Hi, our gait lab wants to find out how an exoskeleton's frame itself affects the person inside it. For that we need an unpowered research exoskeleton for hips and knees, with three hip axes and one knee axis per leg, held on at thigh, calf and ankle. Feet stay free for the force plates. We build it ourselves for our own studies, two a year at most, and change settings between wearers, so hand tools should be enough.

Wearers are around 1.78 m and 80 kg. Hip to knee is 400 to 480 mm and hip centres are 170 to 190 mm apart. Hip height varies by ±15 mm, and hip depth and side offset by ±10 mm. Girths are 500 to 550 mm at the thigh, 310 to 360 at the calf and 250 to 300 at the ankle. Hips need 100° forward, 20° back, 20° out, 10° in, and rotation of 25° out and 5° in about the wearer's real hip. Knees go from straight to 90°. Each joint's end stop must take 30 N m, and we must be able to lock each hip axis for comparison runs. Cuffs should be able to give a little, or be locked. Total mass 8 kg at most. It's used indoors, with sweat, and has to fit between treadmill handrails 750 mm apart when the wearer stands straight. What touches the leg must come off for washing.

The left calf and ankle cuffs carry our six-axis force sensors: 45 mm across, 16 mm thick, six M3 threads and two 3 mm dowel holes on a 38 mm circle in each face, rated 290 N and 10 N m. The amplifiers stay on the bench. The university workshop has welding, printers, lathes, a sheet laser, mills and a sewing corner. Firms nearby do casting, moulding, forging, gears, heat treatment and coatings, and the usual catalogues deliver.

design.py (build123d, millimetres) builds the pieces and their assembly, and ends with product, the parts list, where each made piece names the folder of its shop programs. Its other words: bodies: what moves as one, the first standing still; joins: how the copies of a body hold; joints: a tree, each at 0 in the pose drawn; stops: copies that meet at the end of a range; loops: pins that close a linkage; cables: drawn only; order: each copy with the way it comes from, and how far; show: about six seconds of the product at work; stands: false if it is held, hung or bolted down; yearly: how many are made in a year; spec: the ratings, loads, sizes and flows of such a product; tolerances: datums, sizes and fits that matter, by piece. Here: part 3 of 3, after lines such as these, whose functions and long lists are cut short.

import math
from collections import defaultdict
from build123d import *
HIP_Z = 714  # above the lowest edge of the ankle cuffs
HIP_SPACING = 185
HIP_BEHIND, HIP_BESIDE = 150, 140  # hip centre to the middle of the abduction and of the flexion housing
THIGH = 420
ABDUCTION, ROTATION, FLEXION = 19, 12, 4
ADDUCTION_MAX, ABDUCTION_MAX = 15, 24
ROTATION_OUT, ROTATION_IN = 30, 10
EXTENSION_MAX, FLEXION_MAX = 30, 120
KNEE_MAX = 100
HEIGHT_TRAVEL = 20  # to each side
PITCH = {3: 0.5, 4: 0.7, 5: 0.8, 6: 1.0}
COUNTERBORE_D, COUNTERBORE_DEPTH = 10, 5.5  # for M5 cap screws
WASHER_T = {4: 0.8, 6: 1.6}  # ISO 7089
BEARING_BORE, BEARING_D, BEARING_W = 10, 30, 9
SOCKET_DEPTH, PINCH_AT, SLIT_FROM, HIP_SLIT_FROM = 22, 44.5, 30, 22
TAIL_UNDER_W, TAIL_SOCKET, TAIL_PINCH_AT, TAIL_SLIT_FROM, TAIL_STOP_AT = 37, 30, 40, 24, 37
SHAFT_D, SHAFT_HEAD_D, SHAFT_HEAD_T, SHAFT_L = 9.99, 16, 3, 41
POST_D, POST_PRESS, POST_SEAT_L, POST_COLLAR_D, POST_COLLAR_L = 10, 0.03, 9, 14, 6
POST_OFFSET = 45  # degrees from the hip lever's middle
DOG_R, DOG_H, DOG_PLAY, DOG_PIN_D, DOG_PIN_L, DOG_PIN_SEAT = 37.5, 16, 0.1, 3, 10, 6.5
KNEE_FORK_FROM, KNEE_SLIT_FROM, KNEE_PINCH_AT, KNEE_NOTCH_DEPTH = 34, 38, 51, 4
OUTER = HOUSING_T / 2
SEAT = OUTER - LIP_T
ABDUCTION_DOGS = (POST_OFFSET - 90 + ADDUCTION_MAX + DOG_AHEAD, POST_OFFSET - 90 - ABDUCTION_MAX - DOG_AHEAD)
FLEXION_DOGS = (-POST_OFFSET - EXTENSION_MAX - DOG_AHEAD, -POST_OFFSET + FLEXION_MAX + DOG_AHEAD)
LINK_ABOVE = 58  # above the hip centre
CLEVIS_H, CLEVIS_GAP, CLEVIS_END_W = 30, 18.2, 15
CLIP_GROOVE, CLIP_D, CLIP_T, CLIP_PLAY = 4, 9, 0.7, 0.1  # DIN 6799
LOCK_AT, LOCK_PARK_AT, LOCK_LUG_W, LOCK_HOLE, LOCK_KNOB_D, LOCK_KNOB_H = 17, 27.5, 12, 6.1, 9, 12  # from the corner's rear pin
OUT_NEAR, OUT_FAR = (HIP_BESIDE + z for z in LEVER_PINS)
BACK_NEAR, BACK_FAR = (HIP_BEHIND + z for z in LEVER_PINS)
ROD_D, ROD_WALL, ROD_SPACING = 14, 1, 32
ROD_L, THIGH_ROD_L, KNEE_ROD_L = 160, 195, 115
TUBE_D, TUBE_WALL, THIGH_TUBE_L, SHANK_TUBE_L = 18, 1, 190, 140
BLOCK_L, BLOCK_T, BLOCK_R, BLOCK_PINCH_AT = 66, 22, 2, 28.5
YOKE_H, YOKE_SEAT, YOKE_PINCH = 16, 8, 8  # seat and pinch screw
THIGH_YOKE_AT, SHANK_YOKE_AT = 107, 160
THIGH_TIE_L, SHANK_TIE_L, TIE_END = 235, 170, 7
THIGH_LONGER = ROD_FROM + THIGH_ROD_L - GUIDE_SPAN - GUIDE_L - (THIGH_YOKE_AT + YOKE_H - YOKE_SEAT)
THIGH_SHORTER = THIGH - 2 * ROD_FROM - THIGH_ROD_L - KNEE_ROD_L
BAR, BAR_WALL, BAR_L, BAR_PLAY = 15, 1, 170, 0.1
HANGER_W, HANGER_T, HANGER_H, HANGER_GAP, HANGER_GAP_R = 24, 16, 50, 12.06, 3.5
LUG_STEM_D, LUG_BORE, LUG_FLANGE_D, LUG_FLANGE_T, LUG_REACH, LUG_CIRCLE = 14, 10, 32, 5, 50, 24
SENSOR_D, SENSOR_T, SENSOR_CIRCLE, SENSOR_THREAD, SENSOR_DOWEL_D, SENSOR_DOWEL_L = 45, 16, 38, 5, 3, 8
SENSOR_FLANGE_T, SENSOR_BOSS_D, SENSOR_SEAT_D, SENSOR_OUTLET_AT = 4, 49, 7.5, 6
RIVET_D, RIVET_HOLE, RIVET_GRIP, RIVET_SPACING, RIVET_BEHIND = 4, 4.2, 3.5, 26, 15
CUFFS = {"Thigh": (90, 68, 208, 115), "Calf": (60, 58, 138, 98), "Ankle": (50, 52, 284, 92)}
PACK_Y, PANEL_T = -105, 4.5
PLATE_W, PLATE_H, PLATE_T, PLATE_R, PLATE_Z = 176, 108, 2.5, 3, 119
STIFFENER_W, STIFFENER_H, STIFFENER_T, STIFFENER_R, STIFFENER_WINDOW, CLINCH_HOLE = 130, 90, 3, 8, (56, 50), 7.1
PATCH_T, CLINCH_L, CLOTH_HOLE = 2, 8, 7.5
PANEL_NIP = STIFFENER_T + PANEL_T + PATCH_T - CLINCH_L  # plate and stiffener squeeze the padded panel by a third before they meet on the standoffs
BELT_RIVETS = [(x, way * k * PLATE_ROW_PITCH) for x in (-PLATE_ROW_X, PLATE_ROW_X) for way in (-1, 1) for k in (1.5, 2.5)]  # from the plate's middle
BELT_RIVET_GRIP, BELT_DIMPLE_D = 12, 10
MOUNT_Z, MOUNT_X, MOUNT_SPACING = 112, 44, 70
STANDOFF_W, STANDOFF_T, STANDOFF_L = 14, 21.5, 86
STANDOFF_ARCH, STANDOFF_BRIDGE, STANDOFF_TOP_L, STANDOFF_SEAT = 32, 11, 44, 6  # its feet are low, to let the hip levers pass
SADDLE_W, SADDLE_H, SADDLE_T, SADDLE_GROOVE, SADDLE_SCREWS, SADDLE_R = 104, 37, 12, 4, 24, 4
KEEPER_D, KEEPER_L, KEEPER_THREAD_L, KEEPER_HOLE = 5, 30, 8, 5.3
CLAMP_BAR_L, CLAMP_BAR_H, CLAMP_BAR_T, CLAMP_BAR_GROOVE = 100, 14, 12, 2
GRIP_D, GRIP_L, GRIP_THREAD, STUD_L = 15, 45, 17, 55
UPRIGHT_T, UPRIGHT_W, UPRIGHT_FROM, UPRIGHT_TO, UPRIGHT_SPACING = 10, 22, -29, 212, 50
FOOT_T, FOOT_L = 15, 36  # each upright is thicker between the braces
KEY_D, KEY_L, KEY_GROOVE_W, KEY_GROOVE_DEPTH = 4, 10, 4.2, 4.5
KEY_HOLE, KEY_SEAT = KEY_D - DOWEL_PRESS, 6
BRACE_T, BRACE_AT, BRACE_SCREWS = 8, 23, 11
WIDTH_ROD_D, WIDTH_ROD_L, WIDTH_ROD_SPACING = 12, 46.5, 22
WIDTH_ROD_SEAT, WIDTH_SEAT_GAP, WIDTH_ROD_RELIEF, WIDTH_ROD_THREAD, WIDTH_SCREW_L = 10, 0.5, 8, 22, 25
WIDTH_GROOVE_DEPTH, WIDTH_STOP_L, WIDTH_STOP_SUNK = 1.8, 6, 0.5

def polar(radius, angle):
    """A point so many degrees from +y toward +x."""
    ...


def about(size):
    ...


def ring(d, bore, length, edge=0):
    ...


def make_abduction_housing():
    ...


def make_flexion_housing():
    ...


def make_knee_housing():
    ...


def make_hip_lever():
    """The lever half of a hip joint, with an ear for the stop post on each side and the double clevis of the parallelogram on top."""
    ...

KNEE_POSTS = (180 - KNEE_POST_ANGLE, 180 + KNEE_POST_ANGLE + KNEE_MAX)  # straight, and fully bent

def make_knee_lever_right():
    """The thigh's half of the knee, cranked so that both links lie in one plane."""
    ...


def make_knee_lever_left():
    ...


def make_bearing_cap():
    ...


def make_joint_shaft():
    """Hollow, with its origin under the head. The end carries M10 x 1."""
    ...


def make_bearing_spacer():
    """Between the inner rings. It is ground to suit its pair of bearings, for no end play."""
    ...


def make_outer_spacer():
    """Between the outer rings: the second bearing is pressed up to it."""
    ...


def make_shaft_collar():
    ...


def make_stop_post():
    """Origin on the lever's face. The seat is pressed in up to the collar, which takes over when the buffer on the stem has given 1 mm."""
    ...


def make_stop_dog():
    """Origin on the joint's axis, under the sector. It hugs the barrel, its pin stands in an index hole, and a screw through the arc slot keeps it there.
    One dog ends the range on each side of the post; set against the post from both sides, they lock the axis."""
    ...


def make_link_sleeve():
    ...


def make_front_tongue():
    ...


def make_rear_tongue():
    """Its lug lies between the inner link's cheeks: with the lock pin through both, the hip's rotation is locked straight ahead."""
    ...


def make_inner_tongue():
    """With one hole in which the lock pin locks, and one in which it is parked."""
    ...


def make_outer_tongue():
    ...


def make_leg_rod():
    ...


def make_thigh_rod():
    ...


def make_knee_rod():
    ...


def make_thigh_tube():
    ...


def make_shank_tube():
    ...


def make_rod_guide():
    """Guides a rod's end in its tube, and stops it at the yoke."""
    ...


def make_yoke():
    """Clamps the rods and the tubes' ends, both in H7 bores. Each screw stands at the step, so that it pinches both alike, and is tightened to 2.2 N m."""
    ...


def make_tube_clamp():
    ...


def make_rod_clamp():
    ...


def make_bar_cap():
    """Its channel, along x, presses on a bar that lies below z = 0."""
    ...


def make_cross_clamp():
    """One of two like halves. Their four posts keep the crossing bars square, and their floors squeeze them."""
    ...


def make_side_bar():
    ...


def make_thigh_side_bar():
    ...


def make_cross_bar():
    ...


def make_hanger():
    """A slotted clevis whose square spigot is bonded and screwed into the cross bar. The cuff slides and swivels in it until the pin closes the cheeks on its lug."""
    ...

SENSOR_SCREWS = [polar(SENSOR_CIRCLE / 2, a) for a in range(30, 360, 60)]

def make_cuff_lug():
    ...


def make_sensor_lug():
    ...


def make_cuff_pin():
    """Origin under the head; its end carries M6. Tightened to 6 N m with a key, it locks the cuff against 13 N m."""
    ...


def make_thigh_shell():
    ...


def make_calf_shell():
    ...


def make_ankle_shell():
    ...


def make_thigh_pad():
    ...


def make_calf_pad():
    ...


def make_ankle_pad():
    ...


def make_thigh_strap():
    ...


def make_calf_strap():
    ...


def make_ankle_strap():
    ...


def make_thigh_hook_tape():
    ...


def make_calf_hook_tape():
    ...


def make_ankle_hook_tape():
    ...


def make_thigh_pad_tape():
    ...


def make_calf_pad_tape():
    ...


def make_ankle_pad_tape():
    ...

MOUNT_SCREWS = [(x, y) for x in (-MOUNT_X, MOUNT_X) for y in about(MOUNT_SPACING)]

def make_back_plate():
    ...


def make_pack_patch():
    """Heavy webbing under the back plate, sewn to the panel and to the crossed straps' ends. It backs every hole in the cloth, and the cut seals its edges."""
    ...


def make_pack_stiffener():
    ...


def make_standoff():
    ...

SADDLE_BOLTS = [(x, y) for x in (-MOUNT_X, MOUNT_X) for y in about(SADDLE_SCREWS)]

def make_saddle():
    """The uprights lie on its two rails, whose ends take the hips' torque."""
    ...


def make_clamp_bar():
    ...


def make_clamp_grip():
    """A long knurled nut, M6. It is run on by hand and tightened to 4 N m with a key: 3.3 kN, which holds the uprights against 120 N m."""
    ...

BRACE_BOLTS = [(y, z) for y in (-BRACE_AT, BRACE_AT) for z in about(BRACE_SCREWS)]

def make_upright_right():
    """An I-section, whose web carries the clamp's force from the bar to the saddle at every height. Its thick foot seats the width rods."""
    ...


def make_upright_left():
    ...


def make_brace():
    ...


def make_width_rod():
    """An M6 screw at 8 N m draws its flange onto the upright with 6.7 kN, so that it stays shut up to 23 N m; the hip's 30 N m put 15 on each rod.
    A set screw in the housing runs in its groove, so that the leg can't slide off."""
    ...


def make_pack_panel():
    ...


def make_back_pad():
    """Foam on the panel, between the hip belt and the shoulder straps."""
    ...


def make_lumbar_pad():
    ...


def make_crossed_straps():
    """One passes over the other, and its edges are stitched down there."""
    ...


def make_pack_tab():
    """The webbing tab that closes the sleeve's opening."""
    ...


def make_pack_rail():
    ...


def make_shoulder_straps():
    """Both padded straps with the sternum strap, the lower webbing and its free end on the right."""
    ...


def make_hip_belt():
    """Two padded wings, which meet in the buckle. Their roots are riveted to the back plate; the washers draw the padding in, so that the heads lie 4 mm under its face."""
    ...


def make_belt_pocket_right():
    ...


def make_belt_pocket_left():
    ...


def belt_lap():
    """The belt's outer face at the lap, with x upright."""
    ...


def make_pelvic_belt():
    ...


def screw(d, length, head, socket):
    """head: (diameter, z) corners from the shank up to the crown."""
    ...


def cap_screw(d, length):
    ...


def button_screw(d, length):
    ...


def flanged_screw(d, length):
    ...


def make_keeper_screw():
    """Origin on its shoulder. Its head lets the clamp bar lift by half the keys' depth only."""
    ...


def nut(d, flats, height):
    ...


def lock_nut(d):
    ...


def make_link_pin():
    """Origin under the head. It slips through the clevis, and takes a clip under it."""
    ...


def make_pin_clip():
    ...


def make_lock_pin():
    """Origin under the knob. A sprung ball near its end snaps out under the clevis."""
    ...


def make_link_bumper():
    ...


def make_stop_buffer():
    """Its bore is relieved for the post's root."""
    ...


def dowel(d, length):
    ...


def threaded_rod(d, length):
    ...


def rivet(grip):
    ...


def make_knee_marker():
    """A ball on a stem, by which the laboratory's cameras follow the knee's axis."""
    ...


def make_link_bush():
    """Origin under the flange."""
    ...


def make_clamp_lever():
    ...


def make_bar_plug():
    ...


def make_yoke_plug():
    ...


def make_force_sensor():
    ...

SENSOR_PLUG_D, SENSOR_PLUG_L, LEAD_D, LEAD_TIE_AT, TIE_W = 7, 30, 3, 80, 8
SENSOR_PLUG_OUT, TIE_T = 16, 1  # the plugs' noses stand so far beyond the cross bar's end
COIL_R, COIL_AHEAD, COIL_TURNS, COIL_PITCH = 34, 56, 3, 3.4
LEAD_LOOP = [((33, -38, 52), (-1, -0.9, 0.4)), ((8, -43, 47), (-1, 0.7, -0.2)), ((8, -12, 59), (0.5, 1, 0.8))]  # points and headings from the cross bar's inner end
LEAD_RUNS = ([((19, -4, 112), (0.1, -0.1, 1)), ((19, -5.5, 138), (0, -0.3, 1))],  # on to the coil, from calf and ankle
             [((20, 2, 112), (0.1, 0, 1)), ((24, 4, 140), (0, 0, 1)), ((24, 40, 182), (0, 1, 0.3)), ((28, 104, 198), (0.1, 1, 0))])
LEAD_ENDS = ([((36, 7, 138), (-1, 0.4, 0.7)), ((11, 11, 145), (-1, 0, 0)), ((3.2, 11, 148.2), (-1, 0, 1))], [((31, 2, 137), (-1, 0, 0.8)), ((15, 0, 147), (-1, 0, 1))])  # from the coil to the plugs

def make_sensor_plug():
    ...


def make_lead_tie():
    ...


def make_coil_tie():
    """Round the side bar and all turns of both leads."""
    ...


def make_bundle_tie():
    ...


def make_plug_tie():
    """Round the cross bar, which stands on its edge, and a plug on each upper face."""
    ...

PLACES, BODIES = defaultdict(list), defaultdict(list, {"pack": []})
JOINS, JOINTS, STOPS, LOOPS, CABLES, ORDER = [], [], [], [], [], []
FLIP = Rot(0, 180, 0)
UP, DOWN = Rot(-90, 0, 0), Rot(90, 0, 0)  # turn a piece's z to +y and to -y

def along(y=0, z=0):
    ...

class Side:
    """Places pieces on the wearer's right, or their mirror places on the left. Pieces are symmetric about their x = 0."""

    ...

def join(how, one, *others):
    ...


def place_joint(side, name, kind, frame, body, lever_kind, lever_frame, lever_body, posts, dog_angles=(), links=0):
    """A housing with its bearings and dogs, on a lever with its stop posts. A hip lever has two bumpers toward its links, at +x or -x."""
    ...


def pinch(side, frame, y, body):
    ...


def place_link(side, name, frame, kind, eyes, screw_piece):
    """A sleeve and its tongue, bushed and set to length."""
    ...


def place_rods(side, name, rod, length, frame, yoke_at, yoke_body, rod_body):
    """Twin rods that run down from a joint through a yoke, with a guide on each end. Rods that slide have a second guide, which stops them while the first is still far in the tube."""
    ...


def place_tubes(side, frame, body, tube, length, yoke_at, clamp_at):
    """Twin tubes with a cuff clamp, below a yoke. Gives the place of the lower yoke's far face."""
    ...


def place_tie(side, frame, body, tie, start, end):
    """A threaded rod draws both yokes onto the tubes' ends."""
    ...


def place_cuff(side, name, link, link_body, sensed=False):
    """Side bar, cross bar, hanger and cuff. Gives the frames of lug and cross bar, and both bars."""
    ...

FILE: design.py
def place_leg(side, width_rods):
    hip = PELVIS * Pos(HIP_SPACING / 2, 0, 0)
    arm = hip * Rot(0, -ABDUCTION, 0)
    turned_hip = arm * Rot(0, 0, -ROTATION)
    rear, lateral = Pos(0, -HIP_BEHIND, 0) * Rot(90, 0, 0), Pos(HIP_BESIDE, 0, 0) * Plane.YZ.location
    thigh = turned_hip * Rot(FLEXION, 0, 0) * lateral
    knee = thigh * along(-THIGH)
    arm_body, hub_body, upper_body, lower_body, shank_body = (side(w) for w in ("hip arm", "hip hub", "upper thigh", "lower thigh", "shank"))

    # Abduction: the housing is clamped on the width rods, and the lever swings.
    frame = hip * rear * Rot(0, 0, -90)
    whole, shell, _, (buffer,), dogs, bumpers = place_joint(side, "abduction", "Abduction housing", frame, "back frame", "Hip lever", arm * rear, arm_body, [POST_OFFSET],
                                                            ABDUCTION_DOGS, links=1)
    side.main()
    side.step(whole, hip, (1, 0, 0), 60)
    side.put_all("Width stop, thread lock", [frame * Pos(x, -TAIL_STOP_AT, OUTER - WIDTH_STOP_SUNK) for x in about(WIDTH_ROD_SPACING)], "back frame", travel=15)
    pinch(side, frame, -TAIL_PINCH_AT, "back frame")
    join("clamp", shell, *width_rods)
    ends = [-ADDUCTION_MAX - ABDUCTION, ABDUCTION_MAX - ABDUCTION]
    side.joint("hip abduction", "hinge", "back frame", arm_body, frame, (0, 0, 1), range=ends, holds_by="load")
    for end, dog in zip(ends, dogs):
        side.stop("hip abduction", end, buffer, dog)

    # Rotation: two links run outward and two forward, so that the flexion hub turns about the hip centre.
    def link(base, x, y, heading, open_side):
        return base * Plane((x, y, LINK_ABOVE), (0, 0, -1), Vector(0, 0, -1).cross(Vector(heading))).location * (FLIP if open_side < 0 else Pos())

    outward = Vector(1, 0, 0).rotate(Axis.Z, -ROTATION)
    front_frame, rear_frame = link(arm, 0, -BACK_NEAR, outward, -1), link(arm, 0, -BACK_FAR, outward, 1)
    inner_frame, outer_frame = (link(arm, *tuple(outward * r)[:2], (0, -1, 0), s) for r, s in ((OUT_NEAR, 1), (OUT_FAR, -1)))
    front_group, front_sleeve, _ = place_link(side, "front link", front_frame, "Front tongue", [OUT_NEAR], "Socket screw M4x14")
    rear_group, rear_sleeve, _ = place_link(side, "rear link", rear_frame, "Rear tongue", [OUT_NEAR, OUT_FAR], "Clamp lever")
    inner_group, _, inner_tongue = place_link(side, "inner link", inner_frame, "Inner tongue", [], "Socket screw M4x14")
    outer_group, _, _ = place_link(side, "outer link", outer_frame, "Outer tongue", [], "Socket screw M4x14")
    hub_group, hip_shell, _, (buffer,), dogs, _ = place_joint(side, "flexion", "Flexion housing", thigh, upper_body, "Hip lever", turned_hip * lateral, hub_body, [-POST_OFFSET],
                                                              FLEXION_DOGS, links=-1)
    side.main()

    def pivot(frame, y):
        return Pos((frame * along(y)).position) * Rot(0, -ABDUCTION, 0)

    def pin(body, at, heading):
        """A pin from above, and its clip, which is pushed on toward the heading."""
        shank, groove = side.put("Link pin", at * along(z=CLEVIS_H / 2), body, travel=35), at * Rot(0, 0, heading) * along(z=-CLEVIS_H / 2 - CLIP_PLAY - CLIP_T)
        clip = side.add("Pin clip", groove * Rot(0, 0, 90 - 90 * side.hand), body)
        side.step([clip], groove, (-1, 0, 0), 15)
        join("snap", shank, clip)

    side.step(front_group, front_frame, (0, 1, 0))
    side.step(rear_group, rear_frame, (0, 1, 0))
    pin(arm_body, pivot(front_frame, 0), -90)
    pin(arm_body, pivot(rear_frame, 0), 90)
    side.step(inner_group, arm, (0, 1, 0), 75)
    for y in (BACK_NEAR, BACK_FAR):
        pin(side("inner link"), pivot(inner_frame, y), 0)
    join("snap", inner_tongue, side.put("Lock pin", pivot(inner_frame, BACK_FAR - LOCK_PARK_AT) * along(z=CLEVIS_H / 2), side("inner link")))
    side.step(outer_group, arm, (0, 1, 0))
    pin(side("outer link"), pivot(outer_frame, BACK_FAR), 180)
    side.step(hub_group, arm, (0, 1, 0), 60)
    pin(hub_body, pivot(inner_frame, 0), -ROTATION)
    pin(hub_body, pivot(outer_frame, 0), 180 - ROTATION)
    turn = (0, 0, -1)
    side.joint("hip rotation", "hinge", arm_body, side("front link"), pivot(front_frame, 0), turn, range=[-ROTATION_IN - ROTATION, ROTATION_OUT - ROTATION], holds_by="load")
    side.joint("rear link pin", "hinge", arm_body, side("rear link"), pivot(rear_frame, 0), turn)
    side.joint("inner corner pin", "hinge", side("front link"), side("inner link"), pivot(inner_frame, BACK_NEAR), turn)
    side.joint("outer corner pin", "hinge", side("rear link"), side("outer link"), pivot(outer_frame, BACK_FAR), turn)
    side.joint("hub pin", "hinge", side("inner link"), hub_body, pivot(inner_frame, 0), turn)
    for bodies, at in (([side("inner link"), side("rear link")], pivot(inner_frame, BACK_FAR)), ([side("outer link"), hub_body], pivot(outer_frame, 0))):
        LOOPS.append({"between": bodies, "at": side.point(at, 0, 0, 0), "axis": side.axis(at, *turn)})
    side.stop("hip rotation", ROTATION_OUT - ROTATION, front_sleeve, bumpers[0])
    side.stop("hip rotation", -ROTATION_IN - ROTATION, rear_sleeve, bumpers[1])

    ends = [-EXTENSION_MAX - FLEXION, FLEXION_MAX - FLEXION]
    side.joint("hip flexion", "hinge", hub_body, upper_body, thigh, (0, 0, 1), range=ends, holds_by="load")
    for end, dog in zip(ends, dogs):
        side.stop("hip flexion", end, buffer, dog)

    # Thigh: the upper rods telescope in the tubes.
    foot_at = THIGH - THIGH_YOKE_AT - THIGH_TUBE_L - 2 * (YOKE_H - YOKE_SEAT)
    lower_group, _, knee_rods, _ = place_rods(side, "knee rods", "Knee rod", KNEE_ROD_L, knee * Rot(0, 0, 180), foot_at, lower_body, lower_body)
    thigh_group, yoke, rods, guides = place_rods(side, "thigh link", "Thigh rod", THIGH_ROD_L, thigh, THIGH_YOKE_AT, lower_body, upper_body)
    end = place_tubes(side, thigh, lower_body, "Thigh tube", THIGH_TUBE_L, THIGH_YOKE_AT, CUFFS["Thigh"][2])
    side.step(lower_group, thigh, (0, -1, 0), ROD_L)
    place_tie(side, thigh, lower_body, "Thigh tie rod", THIGH_YOKE_AT, end)
    side.main()
    side.step(thigh_group, thigh, (0, -1, 0))
    pinch(side, thigh, -PINCH_AT, upper_body)
    join("clamp", hip_shell, *rods)
    side.joint("thigh length", "slide", upper_body, lower_body, thigh * along(-THIGH_YOKE_AT), (0, -1, 0), range=[-THIGH_SHORTER, THIGH_LONGER], holds_by=[yoke, rods[0]])
    side.stop("thigh length", -THIGH_SHORTER, rods[0], knee_rods[1])
    side.stop("thigh length", THIGH_LONGER, guides[0], yoke)

    # Knee: one post meets the housing's neck when the leg is straight, the other when it is fully bent.
    knee_group, knee_shell, knee_lever, buffers, _, _ = place_joint(side, "knee", "Knee housing", knee, shank_body, f"Knee lever {side.name}", knee, lower_body, KNEE_POSTS)
    side.main()
    side.step(knee_group, knee, (0, -1, 0))
    pinch(side, knee, KNEE_PINCH_AT, lower_body)
    join("clamp", knee_lever, *knee_rods)
    join("glue", f"Joint shaft-{len(PLACES['Joint shaft'])}", side.put("Knee marker", knee * along(z=SEAT + SHAFT_HEAD_T), lower_body))
    side.joint("knee", "hinge", lower_body, shank_body, knee, (0, 0, -1), range=[0, KNEE_MAX], holds_by="load")
    side.stop("knee", 0, buffers[0], knee_shell)
    side.stop("knee", KNEE_MAX, buffers[1], knee_shell)

    shank_group, _, rods, _ = place_rods(side, "shank link", "Leg rod", ROD_L, knee, SHANK_YOKE_AT, shank_body, shank_body)
    end = place_tubes(side, knee, shank_body, "Shank tube", SHANK_TUBE_L, SHANK_YOKE_AT, CUFFS["Ankle"][2])
    foot = side.put("Yoke", knee * along(-end) * Rot(0, 0, 180), shank_body, (0, 1, 0))
    place_tie(side, knee, shank_body, "Shank tie rod", SHANK_YOKE_AT, end)
    join("press", foot, *side.put_all("Yoke plug", [knee * Pos(x, -end) * DOWN for x in about(ROD_SPACING)], shank_body, travel=15))
    calf_clamp = side.put("Rod clamp", knee * along(-CUFFS["Calf"][2]), shank_body, (0, 1, 0), 100)
    side.main()
    side.step(shank_group, knee, (0, -1, 0))
    pinch(side, knee, -PINCH_AT, shank_body)
    for clamp in (knee_shell, calf_clamp):
        join("clamp", clamp, *rods)

    place_cuff(side, "Thigh", thigh, lower_body)
    return [place_cuff(side, name, knee, shank_body, sensed=side.hand < 0) for name in ("Calf", "Ankle")]


def place_back():
    side, back = Side("", 1), PELVIS * Rot(90, 0, 0)
    harness = {piece: side.add(piece, PELVIS, "pack") for piece in HARNESS}
    side.step(list(harness.values()))
    join("sew", side.put("Pack patch", back * along(PLATE_Z, -PACK_Y), "pack"), harness["Pack panel"], harness["Crossed straps"])
    join("glue", harness["Pack panel"], side.put("Back pad", PELVIS, "pack", (1, 0, 0), 320))
    stiffener_group = side.group("stiffener")
    inside = back * along(MOUNT_Z, PANEL_NIP - PACK_Y - PANEL_T) * FLIP
    stiffener = side.put("Pack stiffener", inside, "pack")
    join("press", stiffener, *side.put_all("Clinch standoff", [inside * Pos(x, y, STIFFENER_T) * FLIP for x, y in MOUNT_SCREWS], "pack", (0, 0, -1)))
    side.main()
    side.step(stiffener_group, back, (0, 0, -1), 40)
    join("glue", stiffener, side.put("Lumbar pad", inside * along(z=STIFFENER_T), "pack"))
    belt = side.add("Pelvic belt", PELVIS, "pack")
    side.step([belt], PELVIS, (0, 0, -1), 80)
    join("sew", harness["Pack panel"], belt)
    side.put_all("Strap rivet", [PELVIS * belt_lap().location * Pos(x, 0) for x in about(RIVET_SPACING)], "pack", travel=15)
    plate = back * along(PLATE_Z, PATCH_T - PACK_Y)
    side.put("Back plate", plate, "pack")
    side.put_all("Washer M4", [plate * Pos(x, y, PLATE_T - BELT_RIVET_GRIP) for x, y in BELT_RIVETS], "pack", (0, 0, -1), 20)
    side.put_all("Belt rivet", [plate * Pos(x, y, PLATE_T) for x, y in BELT_RIVETS], "pack", travel=20)
    mount = back * along(MOUNT_Z, PATCH_T + PLATE_T - PACK_Y)
    side.put_all("Standoff", [mount * Pos(x, 0) for x in (-MOUNT_X, MOUNT_X)], "pack")
    side.put_all("Socket screw M5x16", [mount * Pos(x, y, STANDOFF_SEAT) for x, y in MOUNT_SCREWS], "pack")
    seat = mount * along(z=STANDOFF_T)
    saddle = side.put("Saddle", seat, "pack")
    side.put_all("Socket screw M5x16", [seat * Pos(x, y, SADDLE_T - COUNTERBORE_DEPTH) for x, y in SADDLE_BOLTS], "pack")
    keys = side.put_all("Height key", [seat * Pos(x, 0, SADDLE_T - SADDLE_GROOVE - KEY_SEAT) for x in about(UPRIGHT_SPACING)], "pack")
    join("press", saddle, *keys)
    join("glue", saddle, side.put("Clamp stud", seat * along(z=STUD_L + 1), "pack"))  # screwed in with thread lock

    frame, rods, groups = back * along(z=HIP_BEHIND), {}, {}
    for leg in (RIGHT, LEFT):
        groups[leg] = side.group(leg("upright"))
        middle = frame * Pos(leg.hand * UPRIGHT_SPACING / 2, 0)
        upright = side.put(f"Upright {leg.name}", middle, "back frame")
        seats = [middle * Rot(0, leg.hand * 90, 0) * along(y) for y in about(WIDTH_ROD_SPACING)]
        rods[leg] = side.put_all("Width rod", [end * along(z=UPRIGHT_T / 2 - WIDTH_ROD_SEAT) * Rot(0, 0, leg.hand * 90) for end in seats], "back frame")
        side.put_all("Width screw, thread lock", [end * along(z=UPRIGHT_T / 2 - FOOT_T) * FLIP for end in seats], "back frame", travel=30)
    frame_group = side.group("back frame")
    side.put("Brace", frame * along(BRACE_AT), "back frame")
    for leg in (RIGHT, LEFT):
        outward = frame * Pos(leg.hand * (UPRIGHT_SPACING + UPRIGHT_T) / 2, 0) * Rot(0, leg.hand * 90, 0)
        side.step(groups[leg], outward)
        if leg is RIGHT:
            side.put("Brace", frame * along(-BRACE_AT), "back frame", (-1, 0, 0))
        side.put_all("Button screw M4x20", [outward * Pos(z, y) for y, z in BRACE_BOLTS], "back frame")
    side.main()
    side.step(frame_group, back)
    bar_frame = frame * along(MOUNT_Z, UPRIGHT_W / 2)
    bar = side.put("Clamp bar", bar_frame, "pack")
    side.put_all("Keeper screw", [seat * Pos(x, 0, SADDLE_T) for x in (-MOUNT_X, MOUNT_X)], "pack", travel=50)
    side.put("Washer M6", bar_frame * along(z=CLAMP_BAR_T - CLAMP_BAR_GROOVE), "pack")
    side.put("Clamp grip", bar_frame * along(z=CLAMP_BAR_T - CLAMP_BAR_GROOVE + WASHER_T[6]), "pack")
    side.joint("hip height", "slide", "pack", "back frame", frame, (0, 1, 0), range=[-HEIGHT_TRAVEL, HEIGHT_TRAVEL], holds_by=[bar, upright])
    for end in (-HEIGHT_TRAVEL, HEIGHT_TRAVEL):
        side.stop("hip height", end, keys[0], upright)
    return rods


def place_leads(side, calf, ankle):
    """Each sensor's lead hangs in a loop that gives its cuff room, is tied to its cross bar, and runs on into a coil that is tied to the calf's side bar.
    The plugs are tied on two faces of the calf's cross bar, with their noses free beyond its end."""
    shank, (_, bar_frame, bar, side_bar) = side("shank"), calf

    def tie(piece, frame, *held):
        copy = side.add(piece, frame, shank)
        side.step([copy], in_place="tied")
        join("tie", copy, *held)

    def spot(body, frame, at, way):
        return [body, side.point(frame, *at), side.way(frame, *Vector(way).normalized())]

    rests = [bar_frame * Rot(0, 0, angle) * along((BAR + SENSOR_PLUG_D) / 2, BAR_L + SENSOR_PLUG_OUT - SENSOR_PLUG_L) for angle in (0, -90)]
    plugs = [side.put("Sensor plug", rest, shank) for rest in rests]
    tie("Plug tie", bar_frame * along(z=BAR_L - TIE_W) * Rot(0, 0, -45), bar, *plugs)
    side_bar_at = CUFFS["Calf"][3] + (HANGER_W + BLOCK_T + BAR) / 2
    coil = bar_frame * Pos(COIL_AHEAD, (COIL_PITCH - BAR) / 2, side_bar_at + COIL_R)
    tie("Coil tie", bar_frame * Pos(COIL_AHEAD - TIE_W / 2, -BAR, side_bar_at) * Rot(0, 90, 0), side_bar)
    tie("Bundle tie", coil * Pos(COIL_R, (COIL_TURNS / 2 - 0.75) * COIL_PITCH, -TIE_W / 2))
    for k, (name, (lug_frame, cross_frame, cross_bar, _)) in enumerate((("calf", calf), ("ankle", ankle))):
        tie("Lead tie", cross_frame * along(z=LEAD_TIE_AT) * Rot(0, 0, -90), cross_bar)
        way = [spot(side(name + " cuff"), lug_frame, (0, -SENSOR_D / 2 - 5, LUG_REACH - SENSOR_T + SENSOR_OUTLET_AT), (0, -1, 0)),
               *(spot(shank, cross_frame, *bight) for bight in LEAD_LOOP),
               *(spot(shank, cross_frame, ((BAR + LEAD_D) / 2, 0, LEAD_TIE_AT + z), (0, 0, 1)) for z in (0, TIE_W)),
               *(spot(shank, cross_frame, *point) for point in LEAD_RUNS[k])]
        for angle in range(-270 + 90 * k, 360 * (COIL_TURNS - 1) + 1, 45):  # from the coil's tie
            (x, z), (dx, dz) = polar(COIL_R + (k - 0.5) * COIL_PITCH, angle + 180), polar(1, angle + 270)
            way.append(spot(shank, coil, (x, COIL_PITCH * angle / 360, z), (dx, 0.02, dz)))
        way += [*(spot(shank, bar_frame, *point) for point in LEAD_ENDS[k]), spot(shank, rests[k], (0, 0, 0), (0, 0, 1))]
        CABLES.append({"d": LEAD_D, "finish": "black rubber", "through": way})


HARNESS = {"Pack panel": ("#a08678", 190), "Crossed straps": ("#54453f", 60), "Pack rail": ("#202020", 50), "Pack tab": ("#f8a060", 2),
           "Shoulder straps": ("#7d6f66", 210), "Hip belt": ("#2e2a26", 230), "Belt pocket right": ("#f8481c", 15), "Belt pocket left": ("#f8481c", 15)}
PELVIS = Pos(0, 0, HIP_Z)
RIGHT, LEFT = Side("right", 1), Side("left", -1)
WIDTH_RODS = place_back()
place_leg(RIGHT, WIDTH_RODS[RIGHT])
place_leads(LEFT, *place_leg(LEFT, WIDTH_RODS[LEFT]))


def copies(piece, shape):
    return [place * shape for place in PLACES[piece]]


if __name__ == "__main__":
    assembly = Compound(children=[
        *copies("Pack panel", make_pack_panel()),  # Pack panel
        *copies("Back pad", make_back_pad()),  # Back pad
        *copies("Lumbar pad", make_lumbar_pad()),  # Lumbar pad
        *copies("Crossed straps", make_crossed_straps()),  # Crossed straps
        *copies("Pack tab", make_pack_tab()),  # Pack tab
        *copies("Pack patch", make_pack_patch()),  # Pack patch
        *copies("Pack rail", make_pack_rail()),  # Pack rail
        *copies("Shoulder straps", make_shoulder_straps()),  # Shoulder straps
        *copies("Hip belt", make_hip_belt()),  # Hip belt
        *copies("Belt pocket right", make_belt_pocket_right()),  # Belt pocket right
        *copies("Belt pocket left", make_belt_pocket_left()),  # Belt pocket left
        *copies("Pelvic belt", make_pelvic_belt()),  # Pelvic belt
        *copies("Pack stiffener", make_pack_stiffener()),  # Pack stiffener
        *copies("Back plate", make_back_plate()),  # Back plate
        *copies("Standoff", make_standoff()),  # Standoff
        *copies("Saddle", make_saddle()),  # Saddle
        *copies("Clamp bar", make_clamp_bar()),  # Clamp bar
        *copies("Clamp grip", make_clamp_grip()),  # Clamp grip
        *copies("Upright right", make_upright_right()),  # Upright right
        *copies("Upright left", make_upright_left()),  # Upright left
        *copies("Brace", make_brace()),  # Brace
        *copies("Width rod", make_width_rod()),  # Width rod
        *copies("Abduction housing", make_abduction_housing()),  # Abduction housing
        *copies("Flexion housing", make_flexion_housing()),  # Flexion housing
        *copies("Knee housing", make_knee_housing()),  # Knee housing
        *copies("Hip lever", make_hip_lever()),  # Hip lever
        *copies("Knee lever right", make_knee_lever_right()),  # Knee lever right
        *copies("Knee lever left", make_knee_lever_left()),  # Knee lever left
        *copies("Bearing cap", make_bearing_cap()),  # Bearing cap
        *copies("Joint shaft", make_joint_shaft()),  # Joint shaft
        *copies("Bearing spacer", make_bearing_spacer()),  # Bearing spacer
        *copies("Outer spacer", make_outer_spacer()),  # Outer spacer

        *copies("Shaft collar", make_shaft_collar()),  # Shaft collar
        *copies("Stop post", make_stop_post()),  # Stop post
        *copies("Stop dog", make_stop_dog()),  # Stop dog
        *copies("Link sleeve", make_link_sleeve()),  # Link sleeve
        *copies("Front tongue", make_front_tongue()),  # Front tongue
        *copies("Rear tongue", make_rear_tongue()),  # Rear tongue
        *copies("Inner tongue", make_inner_tongue()),  # Inner tongue
        *copies("Outer tongue", make_outer_tongue()),  # Outer tongue
        *copies("Leg rod", make_leg_rod()),  # Leg rod
        *copies("Thigh rod", make_thigh_rod()),  # Thigh rod
        *copies("Knee rod", make_knee_rod()),  # Knee rod
        *copies("Thigh tube", make_thigh_tube()),  # Thigh tube
        *copies("Shank tube", make_shank_tube()),  # Shank tube
        *copies("Rod guide", make_rod_guide()),  # Rod guide
        *copies("Yoke", make_yoke()),  # Yoke
        *copies("Tube clamp", make_tube_clamp()),  # Tube clamp
        *copies("Rod clamp", make_rod_clamp()),  # Rod clamp
        *copies("Bar cap", make_bar_cap()),  # Bar cap
        *copies("Cross clamp", make_cross_clamp()),  # Cross clamp
        *copies("Side bar", make_side_bar()),  # Side bar
        *copies("Thigh side bar", make_thigh_side_bar()),  # Thigh side bar
        *copies("Cross bar", make_cross_bar()),  # Cross bar
        *copies("Hanger", make_hanger()),  # Hanger
        *copies("Cuff lug", make_cuff_lug()),  # Cuff lug
        *copies("Sensor lug", make_sensor_lug()),  # Sensor lug
        *copies("Cuff pin", make_cuff_pin()),  # Cuff pin
        *copies("Thigh shell", make_thigh_shell()),  # Thigh shell
        *copies("Calf shell", make_calf_shell()),  # Calf shell
        *copies("Ankle shell", make_ankle_shell()),  # Ankle shell
        *copies("Thigh pad", make_thigh_pad()),  # Thigh pad
        *copies("Calf pad", make_calf_pad()),  # Calf pad
        *copies("Ankle pad", make_ankle_pad()),  # Ankle pad
        *copies("Thigh strap", make_thigh_strap()),  # Thigh strap
        *copies("Calf strap", make_calf_strap()),  # Calf strap
        *copies("Ankle strap", make_ankle_strap()),  # Ankle strap
        *copies("Thigh hook tape", make_thigh_hook_tape()),  # Thigh hook tape
        *copies("Calf hook tape", make_calf_hook_tape()),  # Calf hook tape
        *copies("Ankle hook tape", make_ankle_hook_tape()),  # Ankle hook tape
        *copies("Thigh pad tape", make_thigh_pad_tape()),  # Thigh pad tape
        *copies("Calf pad tape", make_calf_pad_tape()),  # Calf pad tape
        *copies("Ankle pad tape", make_ankle_pad_tape()),  # Ankle pad tape
        *copies("Bearing outer ring", ring(BEARING_D, 17, BEARING_W, 0.3)),  # Bearing outer ring
        *copies("Bearing inner ring", ring(16.4, BEARING_BORE, BEARING_W)),  # Bearing inner ring
        *copies("Stop buffer", make_stop_buffer()),  # Stop buffer
        *copies("Link bumper", make_link_bumper()),  # Link bumper
        *copies("Link bush", make_link_bush()),  # Link bush
        *copies("Link pin", make_link_pin()),  # Link pin
        *copies("Pin clip", make_pin_clip()),  # Pin clip
        *copies("Lock pin", make_lock_pin()),  # Lock pin
        *copies("Height key", dowel(KEY_D, KEY_L)),  # Height key
        *copies("Dog pin", dowel(DOG_PIN_D, DOG_PIN_L)),  # Dog pin
        *copies("Sensor dowel", dowel(SENSOR_DOWEL_D, SENSOR_DOWEL_L)),  # Sensor dowel
        *copies("Clamp lever", make_clamp_lever()),  # Clamp lever
        *copies("Bar plug", make_bar_plug()),  # Bar plug
        *copies("Yoke plug", make_yoke_plug()),  # Yoke plug
        *copies("Force sensor", make_force_sensor()),  # Force sensor
        *copies("Sensor plug", make_sensor_plug()),  # Sensor plug
        *copies("Plug tie", make_plug_tie()),  # Plug tie
        *copies("Lead tie", make_lead_tie()),  # Lead tie
        *copies("Coil tie", make_coil_tie()),  # Coil tie
        *copies("Bundle tie", make_bundle_tie()),  # Bundle tie
        *copies("Thigh tie rod", threaded_rod(5, THIGH_TIE_L)),  # Thigh tie rod
        *copies("Shank tie rod", threaded_rod(5, SHANK_TIE_L)),  # Shank tie rod
        *copies("Clamp stud", threaded_rod(6, STUD_L)),  # Clamp stud
        *copies("Socket screw M4x14", cap_screw(4, 14)),  # Socket screw M4x14
        *copies("Socket screw M4x25", cap_screw(4, 25)),  # Socket screw M4x25
        *copies("Socket screw M5x16", cap_screw(5, 16)),  # Socket screw M5x16
        *copies("Socket screw M6x16", cap_screw(6, 16)),  # Socket screw M6x16
        *copies("Button screw M3x8", button_screw(3, 8)),  # Button screw M3x8
        *copies("Button screw M4x10", button_screw(4, 10)),  # Button screw M4x10
        *copies("Button screw M4x20", button_screw(4, 20)),  # Button screw M4x20
        *copies("Cap screw M3", screw(3, 10, [(3, -1.86), (6.72, 0)], 2)),  # Cap screw M3
        *copies("Width screw, thread lock", button_screw(6, WIDTH_SCREW_L)),  # Width screw, thread lock
        *copies("Cuff screw, thread lock", flanged_screw(4, 10)),  # Cuff screw, thread lock
        *copies("Sensor screw, thread lock", flanged_screw(3, 8)),  # Sensor screw, thread lock
        *copies("Dog screw", flanged_screw(5, 16)),  # Dog screw
        *copies("Keeper screw", make_keeper_screw()),  # Keeper screw
        *copies("Width stop, thread lock", screw(4, WIDTH_STOP_L, [(4, 0)], 2)),  # Width stop, thread lock
        *copies("Strap rivet", rivet(RIVET_GRIP)),  # Strap rivet
        *copies("Belt rivet", rivet(BELT_RIVET_GRIP)),  # Belt rivet
        *copies("Knee marker", make_knee_marker()),  # Knee marker
        *copies("Shaft nut, thread lock", nut(10, 16, 5)),  # Shaft nut, thread lock
        *copies("Lock nut M5", lock_nut(5)),  # Lock nut M5
        *copies("Lock nut M6", lock_nut(6)),  # Lock nut M6
        *copies("Clinch standoff", ring(CLINCH_HOLE, 5, CLINCH_L)),  # Clinch standoff
        *copies("Washer M4", ring(9, 4.3, WASHER_T[4])),  # Washer M4
        *copies("Washer M6", ring(12, 6.4, WASHER_T[6])),  # Washer M6
    ])


def made(material, finish, *names):
    return {name: {"folder": name.lower().replace(" ", "_"), "material": material, "finish": finish} for name in names}


def thread(male, d, pitch, start, end):
    return {"male": male, "d": d, "pitch": pitch, "from": list(start), "to": list(end)}


def stance(abduction=0, rotation=0, **angles):
    """Joint values for a posture given in the wearer's angles, as (right, left)."""
    move = {}
    for k, side in enumerate((RIGHT, LEFT)):
        move |= {side("hip abduction"): abduction - ABDUCTION, side("hip rotation"): rotation - ROTATION,
                 side("hip flexion"): angles["hips"][k] - FLEXION, side("knee"): angles["knees"][k]}
    return move


SILVER, DARK = "anodised aluminium", "#4a3d36 anodised aluminium"

product = {
    "name": "Passive modular hip and knee research exoskeleton",
    "yearly": 2,
    "pieces": {
        **made("aluminium 7075-T6", SILVER, "Abduction housing", "Flexion housing", "Knee housing", "Hip lever", "Knee lever right", "Knee lever left", "Link sleeve",
               "Front tongue", "Rear tongue", "Inner tongue", "Outer tongue", "Width rod", "Stop dog", "Cross clamp", "Hanger", "Saddle", "Clamp bar", "Clamp grip", "Yoke"),
        **made("aluminium 6061-T6", SILVER, "Pack stiffener", "Back plate", "Standoff", "Upright right", "Upright left", "Brace",
               "Bearing cap", "Tube clamp", "Rod clamp", "Bar cap", "Side bar", "Thigh side bar", "Cross bar", "Cuff lug", "Sensor lug"),
        **made("aluminium 7075-T6", DARK, "Leg rod", "Thigh rod", "Knee rod"),
        **made("aluminium 6061-T6", DARK, "Thigh tube", "Shank tube", "Rod guide"),
        **made("alloy steel 42CrMo4", "zinc steel", "Joint shaft", "Stop post", "Cuff pin"),  # from quenched and tempered bar
        **made("alloy steel 42CrMo4", "blackened steel", "Bearing spacer", "Outer spacer", "Shaft collar"),
        **made("PA12", "black plastic", *[f"{name} shell" for name in CUFFS]),
        **made("foam", "black foam", "Back pad", "Lumbar pad", *[f"{name} pad" for name in CUFFS]),
        **made("fabric", "black fabric", *[f"{name} {kind}" for name in CUFFS for kind in ("strap", "hook tape", "pad tape")], "Pack patch"),
        **{name: {"bought": "trekking backpack harness", "material": "fabric", "finish": f"{colour} fabric", "grams": grams} for name, (colour, grams) in HARNESS.items()},
        "Pelvic belt": {"bought": "webbing belt 40 mm with buckle", "material": "fabric", "finish": "#2f7d52 fabric", "grams": 80},
        # Balls, cage and seals are counted with the outer ring
        **{f"Bearing {name} ring": {"bought": "sealed angular contact ball bearing 7200 B, 10 x 30 x 9", "material": "bearing steel 100Cr6", "finish": finish, "grams": grams}
           for name, finish, grams in (("outer", "blackened steel", 21), ("inner", "steel", 9))},
        "Stop buffer": {"bought": "polyurethane sleeve 16 x 8 x 12, 95 Shore A", "material": "TPU", "finish": "black rubber", "grams": 2.1},
        "Link bumper": {"bought": "polyurethane pad 14 x 14 x 3, 95 Shore A", "material": "TPU", "finish": "black rubber", "grams": 0.7},
        "Link bush": {"bought": "flanged bronze-backed PTFE bush 6 x 8 x 8, ISO 3547, 140 MPa", "material": "bronze", "finish": "bronze", "grams": 1.9},
        "Link pin": {"bought": "hardened and ground stainless hinge pin 6 g6 x 30, with head and ring groove", "material": "stainless steel 420", "finish": "stainless steel", "grams": 7.7},
        "Pin clip": {"bought": "DIN6799 4"},
        "Lock pin": {"bought": "detent pin 6 x 30 with knob", "material": "stainless steel 303", "finish": "stainless steel", "grams": 11},
        "Height key": {"bought": f"ISO2338 {KEY_D}x{KEY_L}"},
        "Dog pin": {"bought": f"ISO2338 {DOG_PIN_D}x{DOG_PIN_L}"},
        "Sensor dowel": {"bought": f"ISO2338 {SENSOR_DOWEL_D}x{SENSOR_DOWEL_L}"},
        "Clamp lever": {"bought": "adjustable clamping lever M4 x 15", "material": "zinc", "finish": "chrome", "grams": 18,
                        "threads": [thread(True, 4, PITCH[4], (0, 0, 0), (0, 0, -15))]},
        "Bar plug": {"bought": "ribbed end plug for 15 x 15 x 1 tube", "material": "LDPE", "finish": "light grey plastic", "grams": 0.6},
        "Yoke plug": {"bought": "ribbed plug for a 14 mm hole", "material": "LDPE", "finish": "light grey plastic", "grams": 0.6},
        "Force sensor": {"bought": "six-axis force sensor 45 x 16, strain gauge, 5 V, 290 N, 10 N m", "material": "stainless steel 304", "finish": "stainless steel", "grams": 92,
                         "threads": [thread(False, 3, PITCH[3], (x, y, a), (x, y, b)) for x, y in SENSOR_SCREWS
                                     for a, b in ((0, SENSOR_THREAD), (SENSOR_T, SENSOR_T - SENSOR_THREAD))]},
        "Sensor plug": {"bought": "keyed push-pull cable plug, 12 pins", "material": "brass C360", "finish": "chrome", "grams": 6},
        **{name: {"bought": f"hook-and-loop cable tie 8 x {length}", "material": "fabric", "finish": "black fabric", "grams": 0.6}
           for name, length in (("Plug tie", 150), ("Coil tie", 150), ("Lead tie", 100), ("Bundle tie", 100))},
        "Thigh tie rod": {"bought": f"ROD M5x{THIGH_TIE_L}"},
        "Shank tie rod": {"bought": f"ROD M5x{SHANK_TIE_L}"},
        "Clamp stud": {"bought": f"ROD M6x{STUD_L}"},
        **{f"Socket screw {size}": {"bought": f"ISO4762 {size}", "finish": "zinc steel"} for size in ("M4x14", "M4x25", "M5x16", "M6x16")},
        **{f"Button screw {size}": {"bought": f"ISO7380 {size}", "finish": "zinc steel"} for size in ("M3x8", "M4x10", "M4x20")},
        "Cap screw M3": {"bought": "ISO10642 M3x10", "finish": "zinc steel"},
        "Width screw, thread lock": {"bought": f"ISO7380 M6x{WIDTH_SCREW_L}", "finish": "blackened steel"},
        **{name: {"bought": f"flanged button head screw ISO 7380-2 M{d} x {length}", "material": "bolt steel 23MnB4", "finish": "zinc steel", "grams": grams,
                  "threads": [thread(True, d, PITCH[d], (0, 0, 0), (0, 0, -length))]}
           for name, d, length, grams in (("Sensor screw, thread lock", 3, 8, 0.7), ("Cuff screw, thread lock", 4, 10, 1.6), ("Dog screw", 5, 16, 3.5))},
        "Keeper screw": {"bought": f"shoulder screw {KEEPER_D} x {KEEPER_L}, M4", "material": "bolt steel 23MnB4", "finish": "steel", "grams": 7,
                         "threads": [thread(True, 4, PITCH[4], (0, 0, 0), (0, 0, -KEEPER_THREAD_L))]},
        "Width stop, thread lock": {"bought": f"ISO4026 M4x{WIDTH_STOP_L}"},
        "Strap rivet": {"bought": f"RIVET {RIVET_D}x{RIVET_GRIP}"},
        "Belt rivet": {"bought": f"RIVET {RIVET_D}x{BELT_RIVET_GRIP}", "finish": "blackened steel"},
        "Knee marker": {"bought": "reflective marker 8 mm on a self-adhesive base", "material": "ABS", "finish": "grey plastic", "grams": 0.8},
        "Shaft nut, thread lock": {"bought": "ISO4035 M10x1"},
        **{f"Lock nut {size}": {"bought": f"ISO7040 {size}"} for size in ("M5", "M6")},
        **{f"Washer {size}": {"bought": f"ISO7089 {size}"} for size in ("M4", "M6")},
        "Clinch standoff": {"bought": f"STANDOFF M5x{CLINCH_L}"},
    },
    "bodies": dict(BODIES),
    # Shank length, hip width, link lengths, stop dogs, lock pins and the places of the brackets are settings too; they stand as clamped
    "joins": JOINS,
    "joints": JOINTS,
    "stops": STOPS,
    "loops": LOOPS,
    # Supply: none is worn. Each force sensor's bridges take 5 V, 50 mA from the laboratory's amplifier
    # and send their signals back, through the sensor's own lead and its plug at the left calf.
    "cables": CABLES,
    "order": ORDER,
    "show": [
        {"move": stance(hips=(0, 0), knees=(3, 3)), "seconds": 1},
        {"move": stance(rotation=-5, hips=(-15, 25), knees=(20, 8)), "seconds": 0.7},
        {"move": stance(hips=(20, 0), knees=(62, 8)), "seconds": 0.5},
        {"move": stance(rotation=5, hips=(25, -15), knees=(8, 20)), "seconds": 0.5},
        {"move": stance(hips=(0, 20), knees=(8, 62)), "seconds": 0.5},
        {"move": stance(rotation=-5, hips=(-15, 25), knees=(20, 8)), "seconds": 0.5},
        {"move": stance(abduction=4, rotation=10, hips=(80, 80), knees=(85, 85)), "seconds": 1},
        {"move": stance(abduction=ABDUCTION_MAX - 1, rotation=26, hips=(20, 20), knees=(25, 25)), "seconds": 1},
        {"move": stance(abduction=ABDUCTION, rotation=ROTATION, hips=(FLEXION, FLEXION), knees=(0, 0)), "seconds": 0.7},
    ],
    "stands": False,  # it is worn
    "tolerances": {name: {"features": [{"at": [d / 2, 0, z], "size": "h6"}]} for name, d, z in (("Stop post", POST_D + POST_PRESS, -POST_SEAT_L / 2), ("Joint shaft", SHAFT_D, -BEARING_W))},
    "spec": {"grams": 7900, "loads": [{"joint": RIGHT(name), "newton_metres": 30} for name in ("knee", "hip flexion", "hip abduction", "hip rotation")]},
}
